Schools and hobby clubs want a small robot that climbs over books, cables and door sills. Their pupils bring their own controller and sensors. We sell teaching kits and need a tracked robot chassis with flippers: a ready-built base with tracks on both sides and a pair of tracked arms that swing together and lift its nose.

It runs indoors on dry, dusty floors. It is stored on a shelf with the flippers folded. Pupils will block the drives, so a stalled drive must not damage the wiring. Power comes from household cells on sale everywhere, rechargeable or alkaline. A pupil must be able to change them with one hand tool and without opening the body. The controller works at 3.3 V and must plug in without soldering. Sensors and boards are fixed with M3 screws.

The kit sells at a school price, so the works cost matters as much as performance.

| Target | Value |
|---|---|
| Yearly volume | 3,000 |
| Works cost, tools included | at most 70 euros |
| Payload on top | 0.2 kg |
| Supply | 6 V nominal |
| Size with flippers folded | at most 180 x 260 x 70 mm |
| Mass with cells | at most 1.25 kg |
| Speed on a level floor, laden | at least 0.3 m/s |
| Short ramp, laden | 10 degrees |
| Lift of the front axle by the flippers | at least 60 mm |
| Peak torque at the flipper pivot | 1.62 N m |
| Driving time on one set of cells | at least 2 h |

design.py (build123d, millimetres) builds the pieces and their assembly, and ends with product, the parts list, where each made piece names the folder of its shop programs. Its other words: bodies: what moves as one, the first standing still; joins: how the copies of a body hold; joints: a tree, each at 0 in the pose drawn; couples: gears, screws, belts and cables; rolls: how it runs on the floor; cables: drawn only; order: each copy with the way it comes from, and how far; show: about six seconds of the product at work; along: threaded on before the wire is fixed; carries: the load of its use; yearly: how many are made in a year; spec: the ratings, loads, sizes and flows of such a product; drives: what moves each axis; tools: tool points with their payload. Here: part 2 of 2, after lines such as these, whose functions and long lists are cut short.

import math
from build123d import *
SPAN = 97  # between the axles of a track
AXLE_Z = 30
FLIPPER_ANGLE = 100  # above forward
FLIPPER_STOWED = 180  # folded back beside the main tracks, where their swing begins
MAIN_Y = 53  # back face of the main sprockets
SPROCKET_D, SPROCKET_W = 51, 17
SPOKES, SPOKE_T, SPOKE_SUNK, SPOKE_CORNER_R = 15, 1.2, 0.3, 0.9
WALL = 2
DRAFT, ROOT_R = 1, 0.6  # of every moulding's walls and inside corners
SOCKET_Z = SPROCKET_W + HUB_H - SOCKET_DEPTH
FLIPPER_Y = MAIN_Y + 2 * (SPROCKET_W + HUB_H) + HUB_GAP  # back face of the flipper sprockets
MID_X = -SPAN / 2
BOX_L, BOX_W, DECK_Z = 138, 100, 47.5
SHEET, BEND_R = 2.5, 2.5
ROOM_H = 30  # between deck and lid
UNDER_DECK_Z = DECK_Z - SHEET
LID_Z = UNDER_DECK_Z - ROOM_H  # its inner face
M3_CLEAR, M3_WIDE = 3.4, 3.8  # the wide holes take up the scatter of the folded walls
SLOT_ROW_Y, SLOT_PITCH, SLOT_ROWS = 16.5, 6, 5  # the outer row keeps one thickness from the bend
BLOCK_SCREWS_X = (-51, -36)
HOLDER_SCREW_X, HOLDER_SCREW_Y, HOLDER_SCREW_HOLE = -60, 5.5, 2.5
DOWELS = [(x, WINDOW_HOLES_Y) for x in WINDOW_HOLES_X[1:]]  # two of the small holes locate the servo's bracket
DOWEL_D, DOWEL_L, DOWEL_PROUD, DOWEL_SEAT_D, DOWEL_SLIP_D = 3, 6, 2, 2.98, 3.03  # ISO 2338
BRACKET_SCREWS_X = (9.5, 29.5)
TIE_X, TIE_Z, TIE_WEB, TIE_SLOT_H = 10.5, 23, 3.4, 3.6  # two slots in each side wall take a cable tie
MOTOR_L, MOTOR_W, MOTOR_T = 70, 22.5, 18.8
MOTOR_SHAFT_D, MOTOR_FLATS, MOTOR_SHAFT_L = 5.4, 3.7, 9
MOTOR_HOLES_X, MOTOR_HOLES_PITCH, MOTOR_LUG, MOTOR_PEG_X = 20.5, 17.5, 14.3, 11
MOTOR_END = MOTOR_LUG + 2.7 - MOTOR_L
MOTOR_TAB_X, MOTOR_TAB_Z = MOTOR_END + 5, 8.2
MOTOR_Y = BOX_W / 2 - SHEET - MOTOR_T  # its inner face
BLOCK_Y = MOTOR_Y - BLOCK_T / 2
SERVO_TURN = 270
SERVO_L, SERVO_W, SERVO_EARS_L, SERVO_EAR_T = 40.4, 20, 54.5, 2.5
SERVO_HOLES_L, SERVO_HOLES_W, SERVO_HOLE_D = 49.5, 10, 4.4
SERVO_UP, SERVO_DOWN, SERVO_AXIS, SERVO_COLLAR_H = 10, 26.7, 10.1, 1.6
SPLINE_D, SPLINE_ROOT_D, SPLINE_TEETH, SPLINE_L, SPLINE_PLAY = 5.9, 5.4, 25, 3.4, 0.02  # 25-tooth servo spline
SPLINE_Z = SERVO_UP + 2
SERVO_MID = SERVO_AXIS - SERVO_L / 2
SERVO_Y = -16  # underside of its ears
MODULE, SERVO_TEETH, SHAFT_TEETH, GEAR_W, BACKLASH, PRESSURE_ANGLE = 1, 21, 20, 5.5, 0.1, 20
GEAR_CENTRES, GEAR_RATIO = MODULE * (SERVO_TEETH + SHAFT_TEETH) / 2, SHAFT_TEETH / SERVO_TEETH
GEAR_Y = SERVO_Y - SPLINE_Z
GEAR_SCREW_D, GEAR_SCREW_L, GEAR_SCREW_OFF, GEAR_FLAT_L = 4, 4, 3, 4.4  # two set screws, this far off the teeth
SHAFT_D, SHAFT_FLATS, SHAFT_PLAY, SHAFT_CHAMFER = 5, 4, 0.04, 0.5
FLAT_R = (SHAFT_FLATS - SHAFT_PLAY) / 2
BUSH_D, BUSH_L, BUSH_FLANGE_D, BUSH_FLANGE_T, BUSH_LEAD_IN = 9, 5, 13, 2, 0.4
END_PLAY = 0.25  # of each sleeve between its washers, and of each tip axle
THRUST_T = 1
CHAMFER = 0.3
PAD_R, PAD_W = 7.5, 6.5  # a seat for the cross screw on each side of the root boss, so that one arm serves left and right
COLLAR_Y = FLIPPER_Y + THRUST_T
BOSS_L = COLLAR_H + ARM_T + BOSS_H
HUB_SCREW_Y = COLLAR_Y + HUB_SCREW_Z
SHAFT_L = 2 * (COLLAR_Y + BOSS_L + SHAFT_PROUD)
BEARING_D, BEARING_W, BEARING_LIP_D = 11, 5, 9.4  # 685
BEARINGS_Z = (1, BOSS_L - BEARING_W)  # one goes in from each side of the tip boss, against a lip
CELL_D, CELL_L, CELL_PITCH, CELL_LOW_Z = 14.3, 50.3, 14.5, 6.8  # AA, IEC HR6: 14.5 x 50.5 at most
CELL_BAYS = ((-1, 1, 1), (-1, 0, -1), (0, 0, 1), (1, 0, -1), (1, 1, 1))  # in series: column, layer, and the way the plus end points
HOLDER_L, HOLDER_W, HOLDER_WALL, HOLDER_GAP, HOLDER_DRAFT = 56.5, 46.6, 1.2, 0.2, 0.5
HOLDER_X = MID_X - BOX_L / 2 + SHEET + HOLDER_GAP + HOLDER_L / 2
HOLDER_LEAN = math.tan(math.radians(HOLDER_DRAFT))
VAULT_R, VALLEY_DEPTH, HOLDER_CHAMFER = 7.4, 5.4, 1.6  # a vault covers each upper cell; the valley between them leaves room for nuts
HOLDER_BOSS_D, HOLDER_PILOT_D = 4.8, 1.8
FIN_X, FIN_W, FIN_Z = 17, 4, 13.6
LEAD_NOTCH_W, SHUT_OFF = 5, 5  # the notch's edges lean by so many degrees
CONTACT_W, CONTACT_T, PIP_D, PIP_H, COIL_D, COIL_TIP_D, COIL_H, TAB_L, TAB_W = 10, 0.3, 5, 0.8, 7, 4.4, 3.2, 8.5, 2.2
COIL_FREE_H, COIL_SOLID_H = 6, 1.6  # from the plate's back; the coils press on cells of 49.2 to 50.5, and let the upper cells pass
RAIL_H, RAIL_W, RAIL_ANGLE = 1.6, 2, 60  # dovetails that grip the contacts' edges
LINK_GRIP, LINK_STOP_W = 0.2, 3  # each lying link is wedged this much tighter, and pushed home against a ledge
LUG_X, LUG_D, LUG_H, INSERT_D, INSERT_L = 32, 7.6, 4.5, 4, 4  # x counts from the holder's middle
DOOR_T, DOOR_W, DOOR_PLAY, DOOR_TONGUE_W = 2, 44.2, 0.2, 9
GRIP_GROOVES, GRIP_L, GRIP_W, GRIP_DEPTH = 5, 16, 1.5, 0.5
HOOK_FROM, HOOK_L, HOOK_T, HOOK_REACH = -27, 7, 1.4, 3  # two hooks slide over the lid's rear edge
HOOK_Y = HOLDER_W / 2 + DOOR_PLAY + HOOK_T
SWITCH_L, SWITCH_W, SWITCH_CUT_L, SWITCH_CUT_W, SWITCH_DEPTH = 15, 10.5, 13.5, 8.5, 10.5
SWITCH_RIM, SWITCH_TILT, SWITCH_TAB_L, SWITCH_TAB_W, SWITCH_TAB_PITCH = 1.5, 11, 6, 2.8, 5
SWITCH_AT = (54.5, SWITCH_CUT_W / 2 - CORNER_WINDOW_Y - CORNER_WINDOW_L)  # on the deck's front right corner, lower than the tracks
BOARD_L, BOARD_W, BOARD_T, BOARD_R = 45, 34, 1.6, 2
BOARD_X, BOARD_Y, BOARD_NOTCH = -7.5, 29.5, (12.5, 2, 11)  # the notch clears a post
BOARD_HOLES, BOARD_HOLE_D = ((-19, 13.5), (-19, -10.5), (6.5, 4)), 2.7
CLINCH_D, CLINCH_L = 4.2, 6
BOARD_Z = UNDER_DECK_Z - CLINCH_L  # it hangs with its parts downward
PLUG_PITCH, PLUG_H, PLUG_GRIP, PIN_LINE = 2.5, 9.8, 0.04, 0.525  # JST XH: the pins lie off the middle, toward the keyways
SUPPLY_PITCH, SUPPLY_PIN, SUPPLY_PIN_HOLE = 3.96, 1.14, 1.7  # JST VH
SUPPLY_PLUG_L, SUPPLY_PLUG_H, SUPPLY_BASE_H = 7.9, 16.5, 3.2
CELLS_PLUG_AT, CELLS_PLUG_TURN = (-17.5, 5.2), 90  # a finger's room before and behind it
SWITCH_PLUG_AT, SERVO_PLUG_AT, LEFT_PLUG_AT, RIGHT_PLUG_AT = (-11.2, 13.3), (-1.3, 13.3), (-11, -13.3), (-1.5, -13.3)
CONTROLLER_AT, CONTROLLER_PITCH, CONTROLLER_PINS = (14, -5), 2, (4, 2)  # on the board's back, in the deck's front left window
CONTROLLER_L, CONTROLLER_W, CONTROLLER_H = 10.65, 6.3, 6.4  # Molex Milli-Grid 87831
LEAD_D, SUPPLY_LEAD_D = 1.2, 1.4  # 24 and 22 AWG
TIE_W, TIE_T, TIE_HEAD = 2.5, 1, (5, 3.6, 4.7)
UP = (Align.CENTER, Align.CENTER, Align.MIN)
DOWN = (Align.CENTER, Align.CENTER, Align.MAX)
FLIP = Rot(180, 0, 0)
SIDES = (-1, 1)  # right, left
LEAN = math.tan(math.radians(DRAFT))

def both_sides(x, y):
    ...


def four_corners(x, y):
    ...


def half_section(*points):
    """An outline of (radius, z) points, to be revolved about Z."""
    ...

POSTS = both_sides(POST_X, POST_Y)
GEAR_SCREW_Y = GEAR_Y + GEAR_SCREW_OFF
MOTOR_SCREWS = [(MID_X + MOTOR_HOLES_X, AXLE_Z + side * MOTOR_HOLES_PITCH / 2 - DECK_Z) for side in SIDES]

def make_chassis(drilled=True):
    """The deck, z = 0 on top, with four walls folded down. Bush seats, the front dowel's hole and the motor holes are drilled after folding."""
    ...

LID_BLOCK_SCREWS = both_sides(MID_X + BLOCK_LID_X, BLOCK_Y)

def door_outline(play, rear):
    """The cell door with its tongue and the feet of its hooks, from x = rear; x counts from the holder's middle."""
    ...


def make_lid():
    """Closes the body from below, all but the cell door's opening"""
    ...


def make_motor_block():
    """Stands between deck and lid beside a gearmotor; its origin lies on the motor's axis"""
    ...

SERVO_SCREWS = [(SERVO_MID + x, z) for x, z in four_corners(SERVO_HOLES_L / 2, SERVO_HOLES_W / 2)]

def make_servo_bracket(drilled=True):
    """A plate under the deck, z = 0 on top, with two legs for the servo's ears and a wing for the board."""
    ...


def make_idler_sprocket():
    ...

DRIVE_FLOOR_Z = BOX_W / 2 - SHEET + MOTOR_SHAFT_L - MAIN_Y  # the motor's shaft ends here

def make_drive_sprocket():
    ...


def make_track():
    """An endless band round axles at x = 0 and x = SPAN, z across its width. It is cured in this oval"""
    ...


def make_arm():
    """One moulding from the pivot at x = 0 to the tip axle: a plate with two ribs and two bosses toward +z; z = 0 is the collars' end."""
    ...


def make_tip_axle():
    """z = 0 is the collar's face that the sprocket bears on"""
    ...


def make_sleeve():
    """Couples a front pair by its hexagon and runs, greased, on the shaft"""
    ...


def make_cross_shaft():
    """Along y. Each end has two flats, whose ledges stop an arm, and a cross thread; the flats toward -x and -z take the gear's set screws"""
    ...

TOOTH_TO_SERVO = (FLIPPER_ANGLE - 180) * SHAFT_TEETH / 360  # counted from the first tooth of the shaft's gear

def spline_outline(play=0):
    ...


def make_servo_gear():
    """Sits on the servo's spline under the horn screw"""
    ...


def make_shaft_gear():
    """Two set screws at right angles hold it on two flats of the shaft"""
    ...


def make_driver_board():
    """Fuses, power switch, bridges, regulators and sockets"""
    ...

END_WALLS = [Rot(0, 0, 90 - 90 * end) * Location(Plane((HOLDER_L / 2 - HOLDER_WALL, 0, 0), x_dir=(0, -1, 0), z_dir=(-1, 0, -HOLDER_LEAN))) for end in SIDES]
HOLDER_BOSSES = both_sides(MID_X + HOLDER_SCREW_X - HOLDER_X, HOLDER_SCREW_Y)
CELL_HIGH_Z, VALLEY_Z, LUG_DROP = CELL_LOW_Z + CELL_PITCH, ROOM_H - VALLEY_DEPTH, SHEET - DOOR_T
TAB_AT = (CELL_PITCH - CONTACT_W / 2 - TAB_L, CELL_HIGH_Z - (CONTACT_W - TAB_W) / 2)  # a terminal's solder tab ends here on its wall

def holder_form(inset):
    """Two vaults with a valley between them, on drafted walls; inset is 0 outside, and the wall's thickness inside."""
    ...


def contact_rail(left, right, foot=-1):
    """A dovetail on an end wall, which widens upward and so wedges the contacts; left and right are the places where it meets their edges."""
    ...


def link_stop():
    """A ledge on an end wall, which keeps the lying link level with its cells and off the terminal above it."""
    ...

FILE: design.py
def cell_room():
    """The inside of the holder, round its rails and the fins that keep the upper cells apart and the middle one down."""
    inner, outer, low, high = CELL_PITCH - CONTACT_W / 2, CELL_PITCH + CONTACT_W / 2, CELL_LOW_Z, CELL_HIGH_Z
    form = holder_form(HOLDER_WALL)
    rails = [
        contact_rail((-HOLDER_W, high), (-outer, high)),
        contact_rail((-inner, high), (LINK_GRIP - CONTACT_W / 2, low)),
        contact_rail((inner - RAIL_W, high), (inner, high), TAB_AT[1] + TAB_W),
        contact_rail((outer, (low + high) / 2), (HOLDER_W, high)),
        link_stop(),
    ]
    with BuildPart() as room:
        add(form)
        with Locations(*END_WALLS):
            add(rails, mode=Mode.SUBTRACT)
        with BuildSketch(Plane.XY.offset(VALLEY_Z)):
            with Locations(*four_corners(FIN_X, CELL_PITCH - VAULT_R - FIN_W / 2)):
                Rectangle(HOLDER_WALL, FIN_W)
        extrude(amount=FIN_Z - VALLEY_Z, taper=HOLDER_DRAFT, mode=Mode.SUBTRACT)
    return room.part


def lead_notch():
    """The way out for both leads, in the front wall."""
    with BuildPart() as notch:
        with BuildSketch(Plane.XY.offset(FIN_Z)):
            with Locations((HOLDER_L / 2 - HOLDER_WALL - VALLEY_Z * HOLDER_LEAN, 0)):
                Rectangle(2 * HOLDER_WALL, LEAD_NOTCH_W, align=(Align.MIN, Align.CENTER))
        extrude(amount=VALLEY_Z - FIN_Z, taper=-SHUT_OFF)
    return notch.part


def make_cell_holder():
    """A box between deck and lid, open below at z = 0: three AA cells lie side by side and two above them, all shut in by plastic"""
    form, room, notch = holder_form(0), cell_room(), lead_notch()
    with BuildPart() as holder:
        add(form)
        with Locations(*[(x, y, VALLEY_Z) for x, y in HOLDER_BOSSES]):
            Cone(HOLDER_BOSS_D / 2 + VALLEY_DEPTH * LEAN, HOLDER_BOSS_D / 2, VALLEY_DEPTH, align=UP)
            Cylinder(HOLDER_PILOT_D / 2, VALLEY_DEPTH, align=UP, mode=Mode.SUBTRACT)
        with BuildSketch():  # lug for the door's screw
            with Locations((LUG_X - LUG_D / 2, 0)):
                SlotCenterToCenter(LUG_D, LUG_D)
        extrude(amount=LUG_H, taper=DRAFT)
        with Locations((LUG_X, 0, 0)):
            Cylinder(LUG_D / 2, LUG_DROP, align=DOWN)
            with Locations((0, 0, -LUG_DROP)):
                Cone(INSERT_D / 2, INSERT_D / 2 - (LUG_H + LUG_DROP) * HOLDER_LEAN, LUG_H + LUG_DROP, align=UP, mode=Mode.SUBTRACT)
        add(room, mode=Mode.SUBTRACT)
        add(notch, mode=Mode.SUBTRACT)
    return holder.part


def make_cell_door():
    """Lies flush in the lid, z = 0 below; it hooks over the lid at the rear and has one screw in front"""
    outline, over = door_outline(0, -HOLDER_L / 2), SHEET + DOOR_PLAY
    with BuildPart() as door:
        with BuildSketch():
            add(outline)
            with Locations((LUG_X, 0)):
                Circle(M3_CLEAR / 2, mode=Mode.SUBTRACT)
        extrude(amount=DOOR_T)
        with BuildSketch(Plane.YZ.offset(HOOK_FROM)):
            Polygon(
                (HOOK_Y - HOOK_T, DOOR_T), (HOOK_Y, DOOR_T), (HOOK_Y, over), (HOOK_Y + HOOK_REACH, over),
                (HOOK_Y + HOOK_REACH, over + HOOK_T), (HOOK_Y - HOOK_T, over + HOOK_T), align=None,
            )
            mirror(about=Plane.YZ)
        extrude(amount=HOOK_L)
        with BuildSketch():  # grooves for the thumb
            with GridLocations(2 * GRIP_W, 0, GRIP_GROOVES, 1):
                SlotOverall(GRIP_L, GRIP_W, rotation=90)
        extrude(amount=GRIP_DEPTH, mode=Mode.SUBTRACT)
    return door.part


# ======== Bought units


def make_gearbox():
    with BuildPart() as box:
        with Locations((-7.5, 0, 0)):
            Box(37.6, MOTOR_W, MOTOR_T, align=UP)
        fillet(box.edges().filter_by(Axis.Z).group_by(Axis.X)[-1], 5)
        fillet(box.edges().filter_by(Axis.Z).group_by(Axis.X)[0], 1.5)
        chamfer(box.faces().sort_by(Axis.Z)[-1].edges() + box.faces().sort_by(Axis.Z)[0].edges(), 0.5)
        with Locations((MOTOR_LUG - 3, 0, MOTOR_T / 2)):
            Box(6, 5.4, 3)  # lug
        with Locations((MOTOR_LUG, 0, MOTOR_T / 2)):
            Cylinder(2.7, 3)
            Cylinder(1.5, 4, mode=Mode.SUBTRACT)
        with Locations((0, 0, MOTOR_T)):
            Cylinder(4.5, 0.8)  # ring round the shaft
        with Locations((-MOTOR_PEG_X, 0, 0)):
            Cylinder(2, 2, align=DOWN)  # locating peg
        with Locations(*[(-16, side * (MOTOR_W / 2 - 0.1), MOTOR_T / 2) for side in SIDES]):
            Box(2, 1.8, 3)  # hooks for the strap
        with Locations(*both_sides(-MOTOR_HOLES_X, MOTOR_HOLES_PITCH / 2)):
            Cylinder(3.1 / 2, 3 * MOTOR_T, mode=Mode.SUBTRACT)
        Cylinder(MOTOR_SHAFT_D / 2 + 0.1, 3 * MOTOR_T, mode=Mode.SUBTRACT)
    return box.part


def make_motor_can():
    with BuildPart() as can:
        with BuildSketch(Plane.YZ.offset(-26.3)):
            Circle(10.1)
            Rectangle(21, 15.1, mode=Mode.INTERSECT)
        extrude(amount=MOTOR_END + 29.3)
        with Locations((MOTOR_END + 2.5, 0, 0)):
            Cylinder(5, 1, rotation=(0, 90, 0))  # rear bearing
        with Locations(*[(MOTOR_TAB_X, 0, side * MOTOR_TAB_Z) for side in SIDES]):
            Box(0.4, 2.2, 2)  # solder tabs
    return can.part


def make_motor_strap():
    with BuildPart() as strap:
        with Locations(((MOTOR_END - 14) / 2, 0, MOTOR_T / 2)):
            Box(-14 - MOTOR_END, MOTOR_W + 1.8, 5.4)
        with Locations((MOTOR_END + 31, 0, MOTOR_T / 2)):
            Box(60, MOTOR_W + 0.2, 6, mode=Mode.SUBTRACT)
        with Locations((-16, 0, MOTOR_T / 2)):
            Box(2.4, MOTOR_W + 4, 3.4, mode=Mode.SUBTRACT)  # windows that catch the hooks
    return strap.part


def make_motor_shaft():
    with BuildPart() as shaft:
        with BuildSketch():
            Circle(MOTOR_SHAFT_D / 2)
            Rectangle(MOTOR_FLATS, MOTOR_SHAFT_D, mode=Mode.INTERSECT)
        extrude(amount=MOTOR_T + MOTOR_SHAFT_L)
        with Locations((0, 0, MOTOR_T / 2)):
            Cylinder(MOTOR_SHAFT_D / 2, MOTOR_T - 1)  # round in its bearings
        with Locations((0, 0, MOTOR_T + MOTOR_SHAFT_L)):
            Hole(0.85, 7)  # for the sprocket's screw
    return shaft.part


def make_servo_case():
    with BuildPart() as case:
        with Locations((SERVO_MID, 0, -SERVO_DOWN)):
            Box(SERVO_L, SERVO_W, SERVO_UP + SERVO_DOWN, align=UP)
        fillet(case.edges().filter_by(Axis.Z), 1)
        for z in (5, -17.5):  # seams between lid, middle and floor
            with BuildSketch(Plane.XY.offset(z)):
                with Locations((SERVO_MID, 0)):
                    Rectangle(SERVO_L + 1, SERVO_W + 1)
                    Rectangle(SERVO_L - 0.5, SERVO_W - 0.5, mode=Mode.SUBTRACT)
            extrude(amount=0.25, mode=Mode.SUBTRACT)
        with BuildSketch():
            with Locations((SERVO_MID, 0)):
                RectangleRounded(SERVO_EARS_L, SERVO_W, 1.6)
            with Locations(*SERVO_SCREWS):
                Circle(SERVO_HOLE_D / 2, mode=Mode.SUBTRACT)
        extrude(amount=SERVO_EAR_T)
        with Locations((0, 0, SERVO_UP)):
            Cylinder(6.5, SERVO_COLLAR_H, align=UP)
            with Locations((-8, 0, 0)):
                Cylinder(5, SERVO_COLLAR_H, align=UP)
        with Locations((0, 0, SERVO_UP + SERVO_COLLAR_H)):
            Hole(SPLINE_D / 2 + 0.2, 2)
    return case.part


def make_servo_output():
    with BuildPart() as output:
        with Locations((0, 0, SPLINE_Z)):
            Cylinder(SPLINE_D / 2 + 0.1, 2.4, align=DOWN)
        with BuildSketch(Plane.XY.offset(SPLINE_Z)):
            Polygon(*spline_outline(), align=None)
        extrude(amount=SPLINE_L)
        with Locations((0, 0, SPLINE_Z + SPLINE_L)):
            Hole(3 / 2, 5.2)
    return output.part


def make_contact(pips, coils):
    """A plate with pips for plus ends and coils for minus ends at these x; one that has a single end is a terminal, with a solder tab."""
    terminal = len(pips + coils) == 1
    with BuildPart() as contact:
        with BuildSketch():
            RectangleRounded(CONTACT_W + (0 if terminal else CELL_PITCH), CONTACT_W, 0.5)
            if terminal:
                with Locations((TAB_AT[0] - CELL_PITCH, TAB_AT[1] - CELL_HIGH_Z)):
                    Rectangle(TAB_L + 1, TAB_W, align=(Align.MIN, Align.CENTER))
        extrude(amount=CONTACT_T)
        for x in pips:
            with Locations((x, 0, 0)):
                Cylinder(PIP_D / 2, PIP_H, align=UP)
        for x in coils:  # conical coil, drawn a few tenths into its cell
            with Locations((x, 0, CONTACT_T)):
                Cone(COIL_D / 2, COIL_TIP_D / 2, COIL_H - CONTACT_T, align=UP)
                Cone(COIL_D / 2 - 0.6, COIL_TIP_D / 2 - 0.6, COIL_H - CONTACT_T, align=UP, mode=Mode.SUBTRACT)
    return contact.part


def make_cell():
    with BuildPart() as cell:
        Cylinder(CELL_D / 2, CELL_L - 1.2, align=UP)
        chamfer(cell.edges().filter_by(GeomType.CIRCLE), 0.4)
        Cylinder(2.55, CELL_L, align=UP)
    return cell.part


def make_switch_housing():
    end = SWITCH_CUT_L / 2 - 0.2
    with BuildPart() as housing:
        Box(SWITCH_L, SWITCH_W, SWITCH_RIM, align=UP)
        fillet(housing.edges().filter_by(Axis.Z), 1)
        chamfer(housing.faces().sort_by(Axis.Z)[-1].edges(), 0.5)
        Box(SWITCH_CUT_L - 0.3, SWITCH_CUT_W - 0.3, SWITCH_DEPTH, align=DOWN)
        with BuildSketch(Plane.XZ):  # snap wedges, for panels of 0.8 to 2.5
            Polygon((end, -0.8), (end + 0.75, -2.9), (end, -0.65 * SWITCH_DEPTH), align=None)
            mirror(about=Plane.YZ)
        extrude(amount=0.22 * SWITCH_CUT_W, both=True)
        with Locations((0, 0, -4)):  # well for the rocker
            Box(SWITCH_CUT_L - 2.3, SWITCH_CUT_W - 1.7, SWITCH_L, align=UP, mode=Mode.SUBTRACT)
        with Locations((0, 0, SWITCH_RIM / 2)):
            Cylinder(0.65, SWITCH_CUT_W - 0.8, rotation=(90, 0, 0), mode=Mode.SUBTRACT)
        with Locations((0, 0, -SWITCH_DEPTH), (SWITCH_TAB_PITCH, 0, -SWITCH_DEPTH)):
            Box(0.8, SWITCH_TAB_W, SWITCH_TAB_L, align=DOWN)
            with Locations((0, 0, -0.6 * SWITCH_TAB_L)):
                Cylinder(SWITCH_TAB_W / 7, 2, rotation=(0, 90, 0), mode=Mode.SUBTRACT)
    return housing.part


def make_switch_rocker():
    r, slope, top = SWITCH_CUT_L / 2 - 1.3, math.tan(math.radians(SWITCH_TILT)), SWITCH_RIM / 2 + 0.3
    off, on = (Plane(Location((end * 0.55 * r, 0, top + 0.55 * r * slope), (0, -end * SWITCH_TILT, 0))) for end in SIDES)
    with BuildPart() as level:
        with BuildSketch(Plane.XZ):
            Circle(r)
            Polygon((0, top), (-r, top + r * slope), (-r, -2), (r, -2), (r, top + r * slope), align=None, mode=Mode.INTERSECT)
        extrude(amount=SWITCH_CUT_W / 2 - 1, both=True)
        Cylinder(0.6, SWITCH_CUT_W - 0.9, rotation=(90, 0, 0))
        with BuildSketch(on):
            Rectangle(0.4 * r, 0.6)
        with BuildSketch(off):
            Circle(0.2 * r)
            Circle(0.2 * r - 0.5, mode=Mode.SUBTRACT)
        extrude(amount=-0.2, mode=Mode.SUBTRACT)
    with BuildPart() as rocker:
        with Locations(Location((0, 0, SWITCH_RIM / 2), (0, -SWITCH_TILT, 0))):
            add(level.part)
    return rocker.part


def make_socket(ways):
    """JST XH header, upright, with its keyways toward +y."""
    row = (ways - 1) * PLUG_PITCH
    with BuildPart() as socket:
        Box(row + 4.9, 5.75, 7, align=UP)
        with Locations((0, 0, 2)):
            Box(row + 3.4, 4.25, 7, align=UP, mode=Mode.SUBTRACT)
            with Locations((0, 2.5, 0)), GridLocations(row, 0, 2, 1):
                Box(1.5, 2, 7, align=UP, mode=Mode.SUBTRACT)
    return socket.part


def make_plug(ways):
    row = (ways - 1) * PLUG_PITCH
    with BuildPart() as plug:
        with Locations((0, 0, 2)):
            Box(row + 3.4 + PLUG_GRIP, 4.25, PLUG_H - 2, align=UP)
            with Locations((0, 2.4, 0)), GridLocations(row, 0, 2, 1):
                Box(1.2, 0.8, PLUG_H - 2, align=UP)  # keys
        with Locations((0, 0, PLUG_H)):
            Box(row + 4.9, 4.25, 0.8, align=DOWN)  # grip
    return plug.part


def make_controller_socket():
    """Shrouded header, upright; the slot takes the key of the buyer's plug."""
    with BuildPart() as socket:
        Box(CONTROLLER_L, CONTROLLER_W, CONTROLLER_H, align=UP)
        with Locations((0, 0, 1.7)):
            Box(CONTROLLER_L - 1.8, CONTROLLER_W - 1.7, CONTROLLER_H, align=UP, mode=Mode.SUBTRACT)
            with Locations((0, CONTROLLER_W / 2, 0)):
                Box(2, 2, CONTROLLER_H, align=UP, mode=Mode.SUBTRACT)
            with GridLocations(CONTROLLER_PITCH, CONTROLLER_PITCH, *CONTROLLER_PINS):
                Box(0.5, 0.5, 3.8, align=UP)
    return socket.part


def make_supply_socket():
    """JST VH header, upright; its origin lies between the pins."""
    with BuildPart() as socket:
        with Locations((0, -1.4, 0)):
            Box(SUPPLY_PLUG_L, 6.8, SUPPLY_BASE_H, align=UP)
        with Locations((0, 2.85, 0)):
            Box(5.5, 1.7, 9.4, align=UP)  # the wall that the plug's latch takes
        with Locations((0, 0, 10.9)), GridLocations(SUPPLY_PITCH, 0, 2, 1):
            Box(SUPPLY_PIN, SUPPLY_PIN, 14.6, align=DOWN)
    return socket.part


def make_supply_plug():
    with BuildPart() as plug:
        with Locations((0, -1.45, SUPPLY_BASE_H)):
            Box(SUPPLY_PLUG_L, 6.7, SUPPLY_PLUG_H - SUPPLY_BASE_H, align=UP)
        with Locations((0, 3.2, 10)):  # latch
            Box(4, 3, 1.5, align=UP)
        with Locations((0, 4.25, 6)):
            Box(4, 0.9, 9, align=UP)
        with GridLocations(SUPPLY_PITCH, 0, 2, 1):
            Box(SUPPLY_PIN - PLUG_GRIP, SUPPLY_PIN - PLUG_GRIP, 11.5, align=UP, mode=Mode.SUBTRACT)
    return plug.part


# ======== Standard parts


def make_ring(bore, outside, width):
    with BuildPart() as ring:
        Cylinder(outside / 2, width, align=UP)
        Cylinder(bore / 2, width, align=UP, mode=Mode.SUBTRACT)
    return ring.part


def make_bush():
    with BuildPart() as bush:
        with Locations((0, 0, BUSH_FLANGE_T)):
            Cylinder(BUSH_D / 2, BUSH_L, align=DOWN)
            Cylinder(BUSH_FLANGE_D / 2, BUSH_FLANGE_T, align=DOWN)
            Cylinder(SHAFT_D / 2, BUSH_L, align=DOWN, mode=Mode.SUBTRACT)
        rims = bush.edges().filter_by(GeomType.CIRCLE).group_by(Axis.Z)
        chamfer(rims[0] + rims[-1], CHAMFER)
    return bush.part


def make_dowel():
    with BuildPart() as dowel:
        Cylinder(DOWEL_D / 2, DOWEL_L, align=UP)
        chamfer(dowel.edges().filter_by(GeomType.CIRCLE), CHAMFER)
    return dowel.part


def make_insert():
    with BuildPart() as insert:
        Cylinder(INSERT_D / 2, INSERT_L, align=DOWN)
        Hole(3 / 2)  # M3
    return insert.part


def make_cable_tie():
    """Drawn tight round a side wall's web and two leads; y = 0 is the wall's inner face, and +y is outward."""
    with BuildPart() as tie:
        with BuildSketch():
            with Locations((0, (SHEET - LEAD_D) / 2)):
                RectangleRounded(TIE_WEB + 2 * TIE_T, SHEET + LEAD_D + 2 * TIE_T, TIE_T)
                Rectangle(TIE_WEB, SHEET + LEAD_D, mode=Mode.SUBTRACT)
        extrude(amount=TIE_W / 2, both=True)
        with Locations((-(TIE_WEB + TIE_T) / 2, -LEAD_D, 0)):
            Box(*TIE_HEAD, align=(Align.CENTER, Align.MAX, Align.CENTER))
    return tie.part


def make_post():
    with BuildPart() as post:
        with BuildSketch():
            RegularPolygon(5.5 / 2, 6, major_radius=False, rotation=30)
        extrude(amount=ROOM_H)
        with Locations((0, 0, 0), (0, 0, ROOM_H - 8)):
            Cylinder(3 / 2, 8, align=UP, mode=Mode.SUBTRACT)
    return post.part


def make_screw(d, length, head_d, head_h, head, key=0):
    """head: pan, button, cap or none; key: the hexagon socket's size, else a cross recess."""
    r, h, tip = head_d / 2, head_h, 0.12 * d
    crowns = {
        "pan": [(d / 2, 0), (r, 0), (r, 0.45 * h), (0.85 * r, 0.8 * h), (0.57 * r, h), (0, h)],
        "button": [(d / 2, 0), (r, 0), (r, 0.15 * h), (0.78 * r, 0.65 * h), (0.45 * r, h), (0, h)],
        "cap": [(d / 2, 0), (r, 0), (r, 0.9 * h), (0.9 * r, h), (0, h)],
        "none": [(d / 2, 0), (0, 0)],
    }
    top = crowns[head][-1][1]
    section = half_section((0, -length), (d / 2 - tip, -length), (d / 2, tip - length), *crowns[head])
    with BuildPart() as screw:
        revolve(section, Axis.Z)
        with BuildSketch(Plane.XY.offset(top)):
            if key:
                RegularPolygon(key / 2, 6, major_radius=False)
            else:
                Rectangle(d, 0.25 * d)
                Rectangle(0.25 * d, d)
        extrude(amount=-0.42 * d, mode=Mode.SUBTRACT)
    return screw.part


# ======== Places

ALONG_ARM = Vector(math.cos(math.radians(FLIPPER_ANGLE)), 0, math.sin(math.radians(FLIPPER_ANGLE)))
BEHIND_ARM = Vector(-ALONG_ARM.Z, 0, ALONG_ARM.X)
REAR, PIVOT = Vector(-SPAN, 0, AXLE_Z), Vector(0, 0, AXLE_Z)
TIP = PIVOT + ALONG_ARM * SPAN
SERVO_AT = Vector(-GEAR_CENTRES, SERVO_Y, AXLE_Z)
SERVO_PHASE = -((TOOTH_TO_SERVO + 0.5) % 1) * 360 / SERVO_TEETH  # the servo's gear meshes with the shaft's


def across(axle, side, y, x_dir=(1, 0, 0), way=1):
    """A place on a transverse axle, y out on that side; z points outward, or inward with way = -1."""
    return Location(Plane(axle + Vector(0, side * y, 0), x_dir=x_dir, z_dir=(0, side * way, 0)))


def pointing(at, way):
    return Location(Plane(at, z_dir=way))


def on_deck(x, y, lift=0):
    return Pos(MID_X + x, y, DECK_Z + lift)


def on_board(at, turn=0):
    return BOARD * Location((*at, BOARD_T), turn)


def in_bay(column, layer, way):
    """A cell, with its plus end against its pip."""
    z = CELL_LOW_Z + layer * CELL_PITCH
    pip = HOLDER_L / 2 - HOLDER_WALL - (z + PIP_D / 2) * HOLDER_LEAN - PIP_H
    return HOLDER * Location((way * (pip - CELL_L), column * CELL_PITCH, z), (0, 90 * way, 0))


MOTORS = [across(REAR, side, MOTOR_Y, (-1, 0, 0)) for side in SIDES]
SERVO = Location(Plane(SERVO_AT, x_dir=(1, 0, 0), z_dir=(0, -1, 0)))
SERVO_TURNED = SERVO * Rot(0, 0, SERVO_PHASE)
SHAFT_GEAR = across(PIVOT, -1, GEAR_W - GEAR_Y, ALONG_ARM, -1)
HOLDER = Pos(HOLDER_X, 0, LID_Z)
TERMINALS = [HOLDER * wall * Pos(CELL_PITCH, CELL_HIGH_Z) for wall in END_WALLS]  # minus at the rear, plus in front
LYING_LINK_X = (CELL_PITCH + LINK_GRIP + CELL_PITCH / 2 * LEAN) / 2  # midway between its two rails
LINKS = [
    HOLDER * wall * link for end, wall in zip(SIDES, END_WALLS)
    for link in (Location((-CELL_PITCH, CELL_LOW_Z + CELL_PITCH / 2), 90 * end), Location((LYING_LINK_X, CELL_LOW_Z), 90 + 90 * end))
]
BOARD = Pos(BOARD_X, BOARD_Y, BOARD_Z) * FLIP
SWITCH = on_deck(*SWITCH_AT)
WASHED_SCREWS = [at for x in BLOCK_SCREWS_X for at in both_sides(x, BLOCK_Y)] + [(x, -SLOT_ROW_Y) for x in BRACKET_SCREWS_X]
MOTOR_PLUGS = (LEFT_PLUG_AT, RIGHT_PLUG_AT)
WASHER_T, TIP_WASHER_T = 0.5, 0.8

if __name__ == "__main__":
    drive_sprocket, idler, track, arm = make_drive_sprocket(), make_idler_sprocket(), make_track(), make_arm()
    block, axle, sleeve = make_motor_block(), make_tip_axle(), make_sleeve()
    gearbox, can, strap, motor_shaft = make_gearbox(), make_motor_can(), make_motor_strap(), make_motor_shaft()
    bush, post, cell, socket, plug = make_bush(), make_post(), make_cell(), make_socket(2), make_plug(2)
    inner_ring, outer_ring = make_ring(SHAFT_D, 6.9, BEARING_W), make_ring(7.3, BEARING_D, BEARING_W)
    washer, tip_washer, thrust = make_ring(3.2, 7, WASHER_T), make_ring(4.3, 9, TIP_WASHER_T), make_ring(5.3, 10, THRUST_T)
    clinch, ear_washer, tie = make_ring(2.5, CLINCH_D, CLINCH_L), make_ring(3.2, 6, WASHER_T), make_cable_tie()
    link, dowel = make_contact([CELL_PITCH / 2], [-CELL_PITCH / 2]), make_dowel()
    deck_screw, short_screw = make_screw(3, 8, 5.6, 2.4, "pan"), make_screw(3, 5, 5.7, 1.65, "button", 2)
    motor_screw, board_screw = make_screw(3, 25, 5.7, 1.65, "button", 2), make_screw(2.5, 6, 5, 2.1, "pan")
    bracket_screw, lid_screw = make_screw(3, 6, 5.6, 2.4, "pan"), make_screw(3, 8, 5.7, 1.65, "button", 2)
    button_screw, tapping_screw = make_screw(3, 6, 5.7, 1.65, "button", 2), make_screw(2.2, 6.5, 4.2, 1.8, "pan")
    hub_screw = make_screw(3, 10, 5.5, 3, "cap", 2.5)
    tip_screw, gear_screw = make_screw(4, 8, 8, 3.1, "pan"), make_screw(GEAR_SCREW_D, GEAR_SCREW_L, 0, 0, "none", 2)
    tip_collars = [across(TIP, side, COLLAR_Y, ALONG_ARM) for side in SIDES]
    bearings = [at * Pos(0, 0, z) for at in tip_collars for z in BEARINGS_Z]
    assembly = Compound(children=[
        on_deck(0, 0) * make_chassis(),  # Chassis-1
        Pos(MID_X, 0, LID_Z - SHEET) * make_lid(),  # Lid-1
        *[Pos(-SPAN, side * BLOCK_Y, AXLE_Z) * block for side in SIDES],  # Motor block
        Pos(SERVO_AT.X, SERVO_Y, UNDER_DECK_Z) * make_servo_bracket(),  # Servo bracket-1
        *[across(REAR, side, MAIN_Y) * drive_sprocket for side in SIDES],  # Drive sprocket
        *[across(PIVOT, side, MAIN_Y) * idler for side in SIDES],  # Idler sprocket
        *[across(PIVOT, side, FLIPPER_Y, way=-1) * idler for side in SIDES],  # Idler sprocket
        *[across(TIP, side, FLIPPER_Y, (math.cos(0.35), 0, math.sin(0.35)), -1) * idler for side in SIDES],  # Idler sprocket
        *[across(REAR, side, MAIN_Y + SPROCKET_W / 2) * track for side in SIDES],  # Track
        *[across(PIVOT, side, FLIPPER_Y - SPROCKET_W / 2, ALONG_ARM) * track for side in SIDES],  # Track
        *[across(PIVOT, side, (MAIN_Y + FLIPPER_Y) / 2) * sleeve for side in SIDES],  # Sleeve
        Location(Plane(PIVOT, x_dir=ALONG_ARM, z_dir=BEHIND_ARM)) * make_cross_shaft(),  # Cross shaft-1
        SHAFT_GEAR * make_shaft_gear(),  # Shaft gear-1
        SERVO_TURNED * Pos(0, 0, SPLINE_Z) * make_servo_gear(),  # Servo gear-1
        *[across(PIVOT, side, COLLAR_Y, ALONG_ARM) * arm for side in SIDES],  # Arm
        *[across(TIP, side, FLIPPER_Y - SPOKE_SUNK) * axle for side in SIDES],  # Tip axle
        BOARD * make_driver_board(),  # Driver board-1
        HOLDER * make_cell_holder(),  # Cell holder-1
        HOLDER * Pos(0, 0, -SHEET) * make_cell_door(),  # Cell door-1
        *[at * gearbox for at in MOTORS],  # Gearbox
        *[at * Pos(0, 0, MOTOR_T / 2) * can for at in MOTORS],  # Motor can
        *[at * strap for at in MOTORS],  # Motor strap
        *[at * motor_shaft for at in MOTORS],  # Motor shaft
        SERVO * make_servo_case(),  # Servo case-1
        SERVO_TURNED * make_servo_output(),  # Servo output-1
        *[at * link for at in LINKS],  # Link contact
        TERMINALS[0] * make_contact([], [0]),  # Minus contact-1

        TERMINALS[1] * make_contact([0], []),  # Plus contact-1
        *[in_bay(*bay) * cell for bay in CELL_BAYS],  # Cell
        SWITCH * make_switch_housing(),  # Switch housing-1
        SWITCH * make_switch_rocker(),  # Switch rocker-1
        on_board(CELLS_PLUG_AT, CELLS_PLUG_TURN) * make_supply_socket(),  # Supply socket-1
        on_board(CELLS_PLUG_AT, CELLS_PLUG_TURN) * make_supply_plug(),  # Supply plug-1
        on_board(SWITCH_PLUG_AT) * socket,  # Switch socket-1
        on_board(SWITCH_PLUG_AT) * plug,  # Switch plug-1
        BOARD * Pos(*CONTROLLER_AT) * FLIP * make_controller_socket(),  # Controller socket-1
        *[on_board(at) * socket for at in MOTOR_PLUGS],  # Motor socket
        *[on_board(at) * plug for at in MOTOR_PLUGS],  # Motor plug
        on_board(SERVO_PLUG_AT) * make_socket(3),  # Servo socket-1
        on_board(SERVO_PLUG_AT) * make_plug(3),  # Servo plug-1
        *[across(PIVOT, side, BOX_W / 2) * bush for side in SIDES],  # Bush
        *[at * inner_ring for at in bearings],  # Bearing inner ring
        *[at * outer_ring for at in bearings],  # Bearing outer ring
        *[on_deck(x, y, DOWEL_PROUD - SHEET - DOWEL_L) * dowel for x, y in DOWELS],  # Dowel
        HOLDER * Pos(LUG_X, 0, -LUG_DROP) * FLIP * make_insert(),  # Door insert-1
        *[across(PIVOT, side, y) * thrust for y in (BOX_W / 2 + BUSH_FLANGE_T, FLIPPER_Y) for side in SIDES],  # Thrust washer
        *[Pos(MID_X + x, y, LID_Z) * post for x, y in POSTS],  # Post
        *[BOARD * Pos(x, y, -CLINCH_L) * clinch for x, y in BOARD_HOLES],  # Board standoff
        *[Location((MID_X + TIE_X, side * (BOX_W / 2 - SHEET), TIE_Z), (90 - 90 * side, 0, 0)) * tie for side in SIDES],  # Cable tie
        *[SERVO * Pos(x, y, SERVO_EAR_T) * ear_washer for x, y in SERVO_SCREWS],  # Ear washer
        *[on_deck(x, y) * washer for x, y in WASHED_SCREWS],  # Washer
        SERVO_TURNED * Pos(0, 0, SPLINE_Z + SPLINE_L) * washer,  # Washer-7
        *[at * Pos(0, 0, BOSS_L + END_PLAY) * washer for at in tip_collars],  # Washer
        *[across(TIP, side, FLIPPER_Y - SOCKET_Z, way=-1) * tip_washer for side in SIDES],  # Tip washer
        *[on_deck(x, y, WASHER_T) * deck_screw for x, y in WASHED_SCREWS[:4]],  # Deck screw
        *[on_deck(x, y) * deck_screw for x, y in POSTS],  # Deck screw
        *[on_deck(x, y, WASHER_T) * bracket_screw for x, y in WASHED_SCREWS[4:]],  # Bracket screw
        *[SERVO * Pos(x, y, SERVO_EAR_T + WASHER_T) * button_screw for x, y in SERVO_SCREWS],  # Ear screw
        *[on_deck(x, y) * tapping_screw for x, y in both_sides(HOLDER_SCREW_X, HOLDER_SCREW_Y)],  # Holder screw
        HOLDER * Pos(LUG_X, 0, -SHEET) * FLIP * button_screw,  # Door screw-1
        *[Pos(MID_X + x, y, LID_Z - SHEET) * FLIP * lid_screw for x, y in LID_BLOCK_SCREWS + POSTS],  # Lid screw
        *[on_board(at) * board_screw for at in BOARD_HOLES],  # Board screw
        *[across(Vector(MID_X + x, 0, DECK_Z + z), side, BOX_W / 2) * motor_screw for side in SIDES for x, z in MOTOR_SCREWS],  # Motor screw
        *[across(REAR, side, MAIN_Y + DRIVE_FLOOR_Z + WALL) * tapping_screw for side in SIDES],  # Sprocket screw
        SERVO_TURNED * Pos(0, 0, SPLINE_Z + SPLINE_L + WASHER_T) * short_screw,  # Short screw-1
        *[at * Pos(0, 0, BOSS_L + END_PLAY + WASHER_T) * short_screw for at in tip_collars],  # Short screw
        *[across(TIP, side, FLIPPER_Y - SOCKET_Z - TIP_WASHER_T, way=-1) * tip_screw for side in SIDES],  # Tip screw
        *[pointing(PIVOT + Vector(0, side * HUB_SCREW_Y, 0) + BEHIND_ARM * PAD_R, BEHIND_ARM) * hub_screw for side in SIDES],  # Hub screw
        *[pointing(PIVOT + Vector(0, GEAR_SCREW_Y, 0) - way * (FLAT_R + GEAR_SCREW_L), -way) * gear_screw for way in (ALONG_ARM, BEHIND_ARM)],  # Gear screw
    ])


# ======== Product


def copies(name, *numbers):
    return [f"{name}-{n}" for n in numbers]


def thread(d, pitch, start, end):
    return {"male": False, "d": d, "pitch": pitch, "from": list(start), "to": list(end)}


def made(folder, material, finish):
    return {"folder": folder, "material": material, "finish": finish}


def unit(name, material, finish, grams, **more):
    return {"bought": name, "material": material, "finish": finish, "grams": grams, **more}


def put(what, way=None, travel=40, **more):
    step = {"put": [what] if isinstance(what, str) else what, **more}
    return {**step, "from": list(way), "travel": travel} if way else step


def hinge(name, on, at, **more):
    return {"name": name, "type": "hinge", "on": on, "moves": name, "at": list(at), "axis": [0, 1, 0], **more}


def wire(finish, d, *points):
    """points: places on the frame, each with the way the wire runs there."""
    return {"d": d, "finish": finish, "through": [["frame", list(at), list(way)] for at, way in points]}


def pin(at, k, ways=2):
    """Where a lead enters its XH plug from below; k counts from pin 1, at the rear."""
    return (on_board(at) * Pos((k - (ways - 1) / 2) * PLUG_PITCH, PIN_LINE, PLUG_H)).position, RISE


def supply_pin(k):
    return (on_board(CELLS_PLUG_AT, CELLS_PLUG_TURN) * Pos((k - 0.5) * SUPPLY_PITCH, 0, SUPPLY_PLUG_H)).position, RISE


def motor_tab(side, outer):
    return (-SPAN - MOTOR_TAB_X + 0.2, side * (MOTOR_Y + MOTOR_T / 2 + outer * MOTOR_TAB_Z), AXLE_Z)


def holder_tab(k):
    """The minus terminal's solder tab, or the plus terminal's."""
    return (HOLDER * END_WALLS[k] * Pos(TAB_AT[0] + TAB_W / 4, TAB_AT[1], CONTACT_T * (1 - k))).position


def switch_tab(k):
    return (SWITCH * Pos(k * SWITCH_TAB_PITCH, 0, -SWITCH_DEPTH - SWITCH_TAB_L)).position


AHEAD, LEFT, RIGHT, RISE, FALL = (1, 0, 0), (0, 1, 0), (0, -1, 0), (0, 0, 1), (0, 0, -1)
HANDS = ((1, "right", -1), (2, "left", 1))  # copy number, name, side
GEARMOTOR = "TT gear motor 1:48, 3-6 V, 200 rpm, shaft on one side"
SERVO_UNIT = "hobby servo standard 60 g, digital, 270 deg, 2 N m"
SWITCH_UNIT = "rectangular rocker switch 15 x 10.5, cut-out 13.5 x 8.5, panels to 2.5, 1-pole, 3 A"
CONTACT_METAL = "spring steel, nickel plated"
CONTACT_COIL = f"coil spring {COIL_FREE_H} mm free and {COIL_SOLID_H} solid"
SHEET_METAL, BAR_METAL, BLACK = "aluminium 5052-H32", "aluminium 6061-T6", "black anodised"
BRACKET_METAL = "structural steel S355"  # the cold-forming grade, S355MC
ORANGE = "#ff5a14 plastic"
SOCKETS, PLUGS = ([f"{use} {half}-{n}" for use, n in (("Supply", 1), ("Switch", 1), ("Motor", 1), ("Motor", 2), ("Servo", 1))] for half in ("socket", "plug"))
CONTACTS = ["Minus contact-1", "Plus contact-1", *copies("Link contact", 1, 2, 3, 4)]
FLIPPER_BACK = FLIPPER_ANGLE - FLIPPER_STOWED
FLIPPER_DOWN = FLIPPER_BACK + SERVO_TURN / GEAR_RATIO


def to_tie(side, outer):
    """From a motor's tab down through the tie on its side wall, which takes any pull off the solder."""
    across_end = [((-43, side * 30.7, 30.5), (1, side * 0.45, 0.1)), ((-38.3, side * 41.5, 30.5), (0.2, side, -0.15))] if outer < 0 else []
    x, y = MID_X + TIE_X - outer * LEAD_D / 2, side * (BOX_W - 2 * SHEET - LEAD_D) / 2
    return [(motor_tab(side, outer), AHEAD), *across_end, *[((x, y, TIE_Z + end * TIE_W / 2), FALL) for end in (1, -1)]]


def left_motor_lead(outer, finish):
    return wire(finish, LEAD_D, *to_tie(1, outer), ((-29 + 0.6 * outer, 44.5, 16.8 - 0.7 * outer), (1, -0.25, 0)), pin(LEFT_PLUG_AT, outer > 0))


def right_motor_lead(outer):
    """Down through the lid's gap, up again, and along the lid under gears and servo to its plug."""
    off = 0.65 * outer
    return wire(
        "black plastic", LEAD_D, *to_tie(-1, outer),
        ((-35.5 - off, -45.8, 14 - off / 2), (0.8, 0, -1)), ((-21, -47, 9 - off), AHEAD), ((-10.5 + off, -46.5, 13.5 - off / 2), (0.7, 0.25, 1)),
        ((-8.5 + off, -39, 17.5), (-0.1, 1, 0)), ((-13 + off, -27, 16.2), LEFT), ((-13 + off, 12, 16.2), LEFT), ((-10.5 + off, 33, 17), (0.2, 1, 0.1)), pin(RIGHT_PLUG_AT, outer > 0),
    )


def servo_lead(k, finish):
    """Out of the servo's end, down behind the shaft, and up into its plug."""
    y = SERVO_Y + SERVO_DOWN - 4.5 - 1.3 * k
    return wire(
        finish, LEAD_D, ((SERVO_AT.X + SERVO_AXIS, y, AXLE_Z), AHEAD), ((-5.4, y, 25), FALL),
        ((-7.1 + 1.3 * k, 11 - k / 2, 19.6 - 0.6 * k), (-0.4 + 0.3 * k, 1, 0)), pin(SERVO_PLUG_AT, 1 + k, 3),
    )


def cell_lead(k, finish):
    """Out of the holder's notch, round the servo's end, and along the lid to its plug."""
    tab = holder_tab(k)
    through_notch = [((HOLDER_X + HOLDER_L / 2 - 2, 0.6, tab.Z), AHEAD)] if k == 0 else []
    return wire(
        finish, SUPPLY_LEAD_D, (tab, AHEAD), *through_notch, ((-54.4 + 1.8 * k, 8, 30.5), (0, 1, -0.5)),
        ((-46, 19.5 - 3 * k, 20), (1, 0.5, -0.7)), ((-31, 26 - 4 * k, 15.8), (1, 0.1, 0)), supply_pin(k),
    )


def switch_lead(k):
    """Down in front of gear and post, and back along the lid under the servo."""
    return wire(
        "red plastic", LEAD_D, (switch_tab(k), FALL), ((13.8 + 1.6 * k, -29, 20), (0.2, 1, -0.2)), ((13.8 + 1.6 * k, -17, 19), (-0.2, 1, 0)),
        ((-12, 2 + 2 * k, 17.7), (-1, 0.7, 0)), ((-19 + 2.2 * k, 10.5, 18), (-0.3, 1, 0.25)), pin(SWITCH_PLUG_AT, k),
    )


def motor_steps(n, side):
    return [
        put([f"{name}-{n}" for name in ("Gearbox", "Motor can", "Motor strap", "Motor shaft")], path=[[0, -side * 12, 0], [0, 0, -50]]),
        put(f"Motor block-{n}", path=[[0, -side * 4, 0], [0, 0, -50]]),
        put(copies("Motor screw", 2 * n - 1, 2 * n), (0, side, 0)),
    ]


def flipper_steps(n, side):
    out, back = (0, side, 0), (0, -side, 0)
    return [
        put(f"Drive sprocket-{n}", out),
        put(f"Sprocket screw-{n}", out),
        put(f"Thrust washer-{n}", out, 80),
        put(f"Idler sprocket-{n}", out, 80),
        put(f"Track-{n}", out, 80),
        put(f"Sleeve-{n}", out, 80),
        put(f"Idler sprocket-{n + 2}", out, 60),
        put(f"Thrust washer-{n + 2}", out),
        {"group": f"arm {n}", "steps": [
            put(f"Arm-{n}"),
            put([f"Bearing outer ring-{2 * n - 1}", f"Bearing inner ring-{2 * n - 1}"], back),
            put([f"Bearing outer ring-{2 * n}", f"Bearing inner ring-{2 * n}"], out),
            put(f"Tip axle-{n}", back),
            put(f"Washer-{n + 7}", out),
            put(f"Short screw-{n + 1}", out),
            put(f"Idler sprocket-{n + 4}", back),
            put(f"Tip washer-{n}", back),
            put(f"Tip screw-{n}", back),
        ]},
        put(f"@arm {n}", out, 50),
        put(f"Hub screw-{n}", BEHIND_ARM, 15),
        put(f"Track-{n + 2}", out, 60),
    ]


product = {
    "name": "Tracked robot chassis with flippers",
    "yearly": 3000,
    "pieces": {
        "Chassis": made("chassis", SHEET_METAL, BLACK),
        "Lid": made("lid", SHEET_METAL, BLACK),
        "Motor block": made("motor_block", BAR_METAL, BLACK),
        "Servo bracket": made("servo_bracket", BRACKET_METAL, "blackened steel"),
        "Drive sprocket": made("drive_sprocket", "ABS", ORANGE),
        "Idler sprocket": made("idler_sprocket", "ABS", ORANGE),
        "Track": made("track", "rubber NR", "black rubber"),
        "Sleeve": made("sleeve", "brass C360", "brass"),
        "Cross shaft": made("cross_shaft", "steel C45", "nickel"),
        "Shaft gear": made("shaft_gear", "brass C360", "brass"),
        "Servo gear": made("servo_gear", "brass C360", "brass"),
        "Arm": made("arm", "PA6-GF30", "black plastic"),
        "Tip axle": made("tip_axle", "stainless steel 303", "stainless steel"),
        "Driver board": made("driver_board", "FR4", "black plastic"),
        "Cell holder": made("cell_holder", "ABS", "black plastic"),
        "Cell door": made("cell_door", "ABS", "black plastic"),
        "Gearbox": unit(GEARMOTOR, "abs", "yellow plastic", 11),
        "Motor can": unit(GEARMOTOR, "zinc steel", "zinc steel", 17),
        "Motor strap": unit(GEARMOTOR, "pc", "clear", 0.4, flexible=True),
        "Motor shaft": unit(GEARMOTOR, "nylon", "white plastic", 0.8),
        "Servo case": unit(SERVO_UNIT, "pa6, glass-filled", "black plastic", 58.8),
        "Servo output": unit(SERVO_UNIT, "brass", "brass", 1.2, threads=[thread(3, 0.5, (0, 0, SPLINE_Z + SPLINE_L), (0, 0, SPLINE_Z + SPLINE_L - 5.2))]),
        "Link contact": unit(f"slide-in AA battery contact, double, pip and {CONTACT_COIL}, 24.5 x 10", CONTACT_METAL, "nickel", 0.8, flexible=True),
        "Minus contact": unit(f"slide-in AA battery contact, {CONTACT_COIL}, solder tab, 10 x 10", CONTACT_METAL, "nickel", 0.45, flexible=True),
        "Plus contact": unit("slide-in AA battery contact, pip, solder tab, 10 x 10", CONTACT_METAL, "nickel", 0.3, flexible=True),
        "Cell": unit("NiMH cell AA (HR6) 1.2 V 2000 mAh", "nickel plated steel", "dark grey plastic", 26),
        "Switch housing": unit(SWITCH_UNIT, "pa66", "black plastic", 1.4),
        "Switch rocker": unit(SWITCH_UNIT, "pa66", "black plastic", 0.5),
        "Supply socket": unit("JST VH socket B2P-VH, 2-way, 10 A", "pa66", "white plastic", 0.6),
        "Supply plug": unit("JST VH plug VHR-2N with crimp contacts, 10 A", "pa66", "white plastic", 0.8),
        "Switch socket": unit("JST XH socket B2B-XH-A, 2-way, 3 A", "pa66", "white plastic", 0.2),
        "Switch plug": unit("JST XH plug XHP-2 with crimp contacts, 3 A", "pa66", "white plastic", 0.2),
        "Controller socket": unit("Molex Milli-Grid shrouded header 87831, 2 x 4, 2 mm, keyed", "pa66", "black plastic", 0.4),
        "Motor socket": unit("JST XH socket B2B-XH-A, 2-way, 3 A", "pa66", "white plastic", 0.2),
        "Motor plug": unit("JST XH plug XHP-2 with crimp contacts, 3 A", "pa66", "white plastic", 0.2),
        "Servo socket": unit("JST XH socket B3B-XH-A, 3-way, 3 A", "pa66", "white plastic", 0.3),
        "Servo plug": unit("JST XH plug XHP-3 with crimp contacts, 3 A", "pa66", "white plastic", 0.3),
        "Bush": unit("flanged sintered bush 5 x 9 x 5, flange 13 x 2", "sintered bronze SINT-A50, oil-soaked", "bronze, brass-coloured", 2.36),  # sold 0.03 over its seat, and drawn at the seat's size
        "Bearing inner ring": {"bought": "BEARING 685"},
        "Bearing outer ring": {"bought": "BEARING 685"},
        "Dowel": {"bought": "ISO2338 3x6", "finish": "blackened steel"},
        "Door insert": {"bought": "INSERT M3x4"},
        "Thrust washer": {"bought": "NYLON M5"},
        "Post": unit("hexagon standoff M3 x 30, female-female, 5.5 across flats, brass", "brass", "brass", 5.93, threads=[thread(3, 0.5, (0, 0, 0), (0, 0, 8)), thread(3, 0.5, (0, 0, ROOM_H), (0, 0, ROOM_H - 8))]),
        "Board standoff": {"bought": "STANDOFF M2.5x6"},
        "Cable tie": unit("black nylon cable tie, 2.5 mm strap, tail cut off", "pa66", "black plastic", 0.2),
        "Ear washer": unit("small washer ISO 7092 M3, 3.2 x 6 x 0.5", "zinc steel", "zinc steel", 0.08),
        "Washer": {"bought": "ISO7089 M3"},
        "Tip washer": {"bought": "ISO7089 M4"},
        # Screws in metal threads, but for the door's, have a locking patch, which is not drawn; those that clamp plastic are driven to 0.2 N m
        "Deck screw": {"bought": "ISO7045 M3x8"},
        "Bracket screw": {"bought": "ISO7045 M3x6"},
        "Ear screw": {"bought": "ISO7380 M3x6"},
        "Door screw": {"bought": "ISO7380 M3x6"},
        "Holder screw": {"bought": "TAPPING 2.2x6.5"},
        "Lid screw": {"bought": "ISO7380 M3x8"},
        "Board screw": {"bought": "ISO7045 M2.5x6"},
        "Motor screw": {"bought": "ISO7380 M3x25"},
        "Sprocket screw": {"bought": "TAPPING 2.2x6.5"},
        "Short screw": {"bought": "ISO7380 M3x5", "finish": "stainless steel"},
        "Tip screw": {"bought": "ISO7045 M4x8", "finish": "stainless steel"},
        "Hub screw": {"bought": "ISO4762 M3x10", "finish": "blackened steel"},
        "Gear screw": {"bought": "ISO4026 M4x4"},
    },
    "bodies": {
        "frame": ["Chassis-1"],
        **{f"{hand} drive": [f"Drive sprocket-{n}", f"Motor shaft-{n}", f"Sprocket screw-{n}"] for n, hand, _ in HANDS},
        **{f"{hand} front": [*copies("Idler sprocket", n, n + 2), f"Sleeve-{n}"] for n, hand, _ in HANDS},
        "flippers": [  # the outer thrust washers float between arm and sprocket
            "Cross shaft-1", "Shaft gear-1", *copies("Gear screw", 1, 2), *copies("Track", 3, 4), *copies("Thrust washer", 3, 4),
            *[f"{name}-{n}" for name in ("Arm", "Hub screw") for n in (1, 2)], *copies("Bearing outer ring", 1, 2, 3, 4),
        ],
        **{f"{hand} tip": [f"Idler sprocket-{n + 4}", f"Tip axle-{n}", f"Tip screw-{n}", f"Tip washer-{n}", f"Washer-{n + 7}", f"Short screw-{n + 1}", *copies("Bearing inner ring", 2 * n - 1, 2 * n)] for n, hand, _ in HANDS},
        "servo": ["Servo output-1", "Servo gear-1", "Washer-7", "Short screw-1"],
        "switch": ["Switch rocker-1"],
    },
    "joins": [
        *[[bush, "Chassis-1", "press"] for bush in copies("Bush", 1, 2)],
        *[[standoff, "Servo bracket-1", "press"] for standoff in copies("Board standoff", 1, 2, 3)],  # clinched
        *[[f"Bearing outer ring-{k}", f"Arm-{(k + 1) // 2}", "press"] for k in (1, 2, 3, 4)],
        *[[dowel, "Servo bracket-1", "press"] for dowel in copies("Dowel", 1, 2)],
        ["Door insert-1", "Cell holder-1", "press"],  # set with heat
        *[[contact, "Cell holder-1", "press"] for contact in CONTACTS],
        *[[socket, "Driver board-1", "solder"] for socket in [*SOCKETS, "Controller socket-1"]],
        *[[plug, socket, "press"] for plug, socket in zip(PLUGS, SOCKETS)],  # held by their spring contacts and latches
        *[[tie, "Chassis-1", "tie"] for tie in copies("Cable tie", 1, 2)],
        ["Switch housing-1", "Chassis-1", "snap"],
    ],
    "joints": [
        *[hinge(f"{hand} drive", "frame", REAR + Vector(0, side * MOTOR_Y, 0)) for _, hand, side in HANDS],
        *[hinge(f"{hand} front", "frame", PIVOT + Vector(0, side * MAIN_Y, 0)) for _, hand, side in HANDS],
        hinge("flippers", "frame", PIVOT, range=[FLIPPER_BACK, FLIPPER_DOWN]),  # the servo's whole travel: from folded back, over the top, to past straight down
        *[hinge(f"{hand} tip", "flippers", TIP + Vector(0, side * COLLAR_Y, 0)) for _, hand, side in HANDS],
        hinge("servo", "frame", SERVO_AT, range=[-FLIPPER_DOWN * GEAR_RATIO, -FLIPPER_BACK * GEAR_RATIO]),
        hinge("switch", "frame", (SWITCH * Pos(0, 0, SWITCH_RIM / 2)).position, range=[0, 2 * SWITCH_TILT], holds_by=["Switch housing-1", "Switch rocker-1"]),
    ],
    "couples": [
        {"follows": "servo", "drive": "flippers", "ratio": -GEAR_RATIO, "between": ["Servo gear-1", "Shaft gear-1"]},  # it is the servo that drives
        *[{"follows": f"{hand} front", "drive": f"{hand} drive", "between": [f"Idler sprocket-{n}", f"Drive sprocket-{n}"], "belt": f"Track-{n}"} for n, hand, _ in HANDS],
        # A tip sprocket also turns against its arm when the flippers swing over a standing root sprocket
        *[{"follows": f"{hand} tip", "drive": f"{hand} front", "between": copies("Idler sprocket", n + 4, n + 2), "belt": f"Track-{n + 2}"} for n, hand, _ in HANDS],
    ],
    "drives": [
        *[{"joint": f"{hand} drive", "by": [f"Gearbox-{n}", f"Motor shaft-{n}"], "rated": 0.02, "peak": 0.08, "speed": 1200} for n, hand, _ in HANDS],
        {"joint": "flippers", "by": ["Servo case-1", "Servo output-1"], "rated": 0.54, "peak": 1.62, "speed": 345},  # the servo's 0.58 and 1.76 N m at 6 V, through 21:20
    ],
    "tools": [{"on": "Chassis-1", "at": [MID_X, 0, DECK_Z], "payload_kg": 0.2}],
    "rolls": {"along": [1, 0, 0], "wheels": [[f"{hand} {joint}", f"{sprocket} sprocket-{n}"] for n, hand, _ in HANDS for joint, sprocket in (("drive", "Drive"), ("front", "Idler"))]},
    # Motor rail: five NiMH cells, 6 V, 0.6 A running and 4.3 A with all three drives stalled. Fresh alkaline cells give 8 V.
    # It runs from the holder to J1, through a 3 A resettable fuse and a P-channel MOSFET, which the switch works by J6; the switch so cuts every drive.
    # Left and right motor, 1 A at stall: a DRV8837 bridge each (1.8 A) and a resettable fuse (holds 0.5 A, trips at 1), by two leads to J2 and J3.
    # Servo rail: 6 V at most, from a step-down converter (TPS62933F, 3 A) behind a resettable fuse (holds 1.1 A, trips at 2.2).
    # Servo, 2.3 A at stall: its own driver and potentiometer, by a three-wire lead to J4.
    # There are no brakes, encoders or sensors. A 3.3 V regulator feeds the bridges' logic and the buyer's controller,
    # which plugs into the keyed socket J5 from the deck
    "cables": [
        cell_lead(0, "black plastic"),
        cell_lead(1, "red plastic"),
        switch_lead(0),
        switch_lead(1),
        left_motor_lead(-1, "red plastic"),
        left_motor_lead(1, "black plastic"),
        right_motor_lead(-1),
        right_motor_lead(1),
        *[servo_lead(k, finish) for k, finish in ((-1, "brown plastic"), (0, "red plastic"), (1, "orange plastic"))],
    ],
    "order": [
        put("Chassis-1"),
        *[put(f"Bush-{n}", (0, side, 0), 15) for n, _, side in HANDS],
        *[step for n, _, side in HANDS for step in motor_steps(n, side)],
        put(copies("Washer", 1, 2, 3, 4), RISE, 15),
        put(copies("Deck screw", 1, 2, 3, 4), RISE, 15),
        {"group": "servo", "steps": [
            put("Servo bracket-1"),
            put(copies("Board standoff", 1, 2, 3), RISE, 15),
            put(copies("Dowel", 1, 2), RISE, 15),
            put(["Servo case-1", "Servo output-1"], RIGHT, 50),
            put(copies("Ear washer", 1, 2, 3, 4), RIGHT),
            put(copies("Ear screw", 1, 2, 3, 4), RIGHT),
            put("Servo gear-1", RIGHT),  # with the servo run to its raised position, and the timing hole forward
            put("Washer-7", RIGHT),
            put("Short screw-1", RIGHT),
            {"group": "board", "steps": [put("Driver board-1"), put(SOCKETS, FALL, 15), put("Controller socket-1", RISE, 15)]},
            put("@board", FALL, 30),
            put(copies("Board screw", 1, 2, 3), FALL, 30),
        ]},
        put("@servo", FALL, 50),  # the dowels set the gears' centres
        put(copies("Washer", 5, 6), RISE, 15),
        put(copies("Bracket screw", 1, 2), RISE, 15),
        put("Shaft gear-1", path=[[2.5 * MODULE, 0, 0], [0, 0, -50]]),  # timing hole to timing hole
        put("Cross shaft-1", RIGHT, SHAFT_L),
        put("Gear screw-1", -ALONG_ARM, 25),
        put("Gear screw-2", -BEHIND_ARM, 25),
        put(["Switch housing-1", "Switch rocker-1"], RISE, 25),
        put(copies("Cable tie", 1, 2), in_place="tied"),
        {"group": "holder", "steps": [
            put("Cell holder-1"),
            put("Door insert-1", FALL, 15),
            put(CONTACTS[:2], FALL),
            put(CONTACTS[2:], FALL),
        ]},
        put("@holder", FALL, 50),
        put(copies("Holder screw", 1, 2), RISE, 15),
        put(copies("Post", 1, 2), FALL, 40),
        put(copies("Deck screw", 5, 6), RISE, 15),
        put(PLUGS, FALL, 25),
        put("Lid-1", FALL, 20),
        put(copies("Lid screw", 1, 2, 3, 4), FALL, 15),
        *[put(cell, FALL, 50) for cell in copies("Cell", 1, 5, 2, 4, 3)],
        put("Cell door-1", path=[[-HOOK_L - 1, 0, 0], [0, 0, -20]]),
        put("Door screw-1", FALL, 15),
        *[step for n, _, side in HANDS for step in flipper_steps(n, side)],
    ],
    "show": [
        {"move": {"switch": 2 * SWITCH_TILT}, "seconds": 0.3},
        {"move": {"flippers": FLIPPER_BACK}, "seconds": 0.8},
        {"move": {"roll": 160}, "seconds": 1.4},
        {"move": {"flippers": FLIPPER_ANGLE}, "seconds": 1.5},
        {"move": {"roll": 0}, "seconds": 1.4},
        {"move": {"flippers": 0}, "seconds": 0.9},
    ],
    "carries": [{"on": ["Chassis-1"], "newtons": 2}],
    "spec": {"grams": 980, "size": [157, None, None], "volts": 6, "loads": [{"joint": "flippers", "newton_metres": 1.62}]},
}
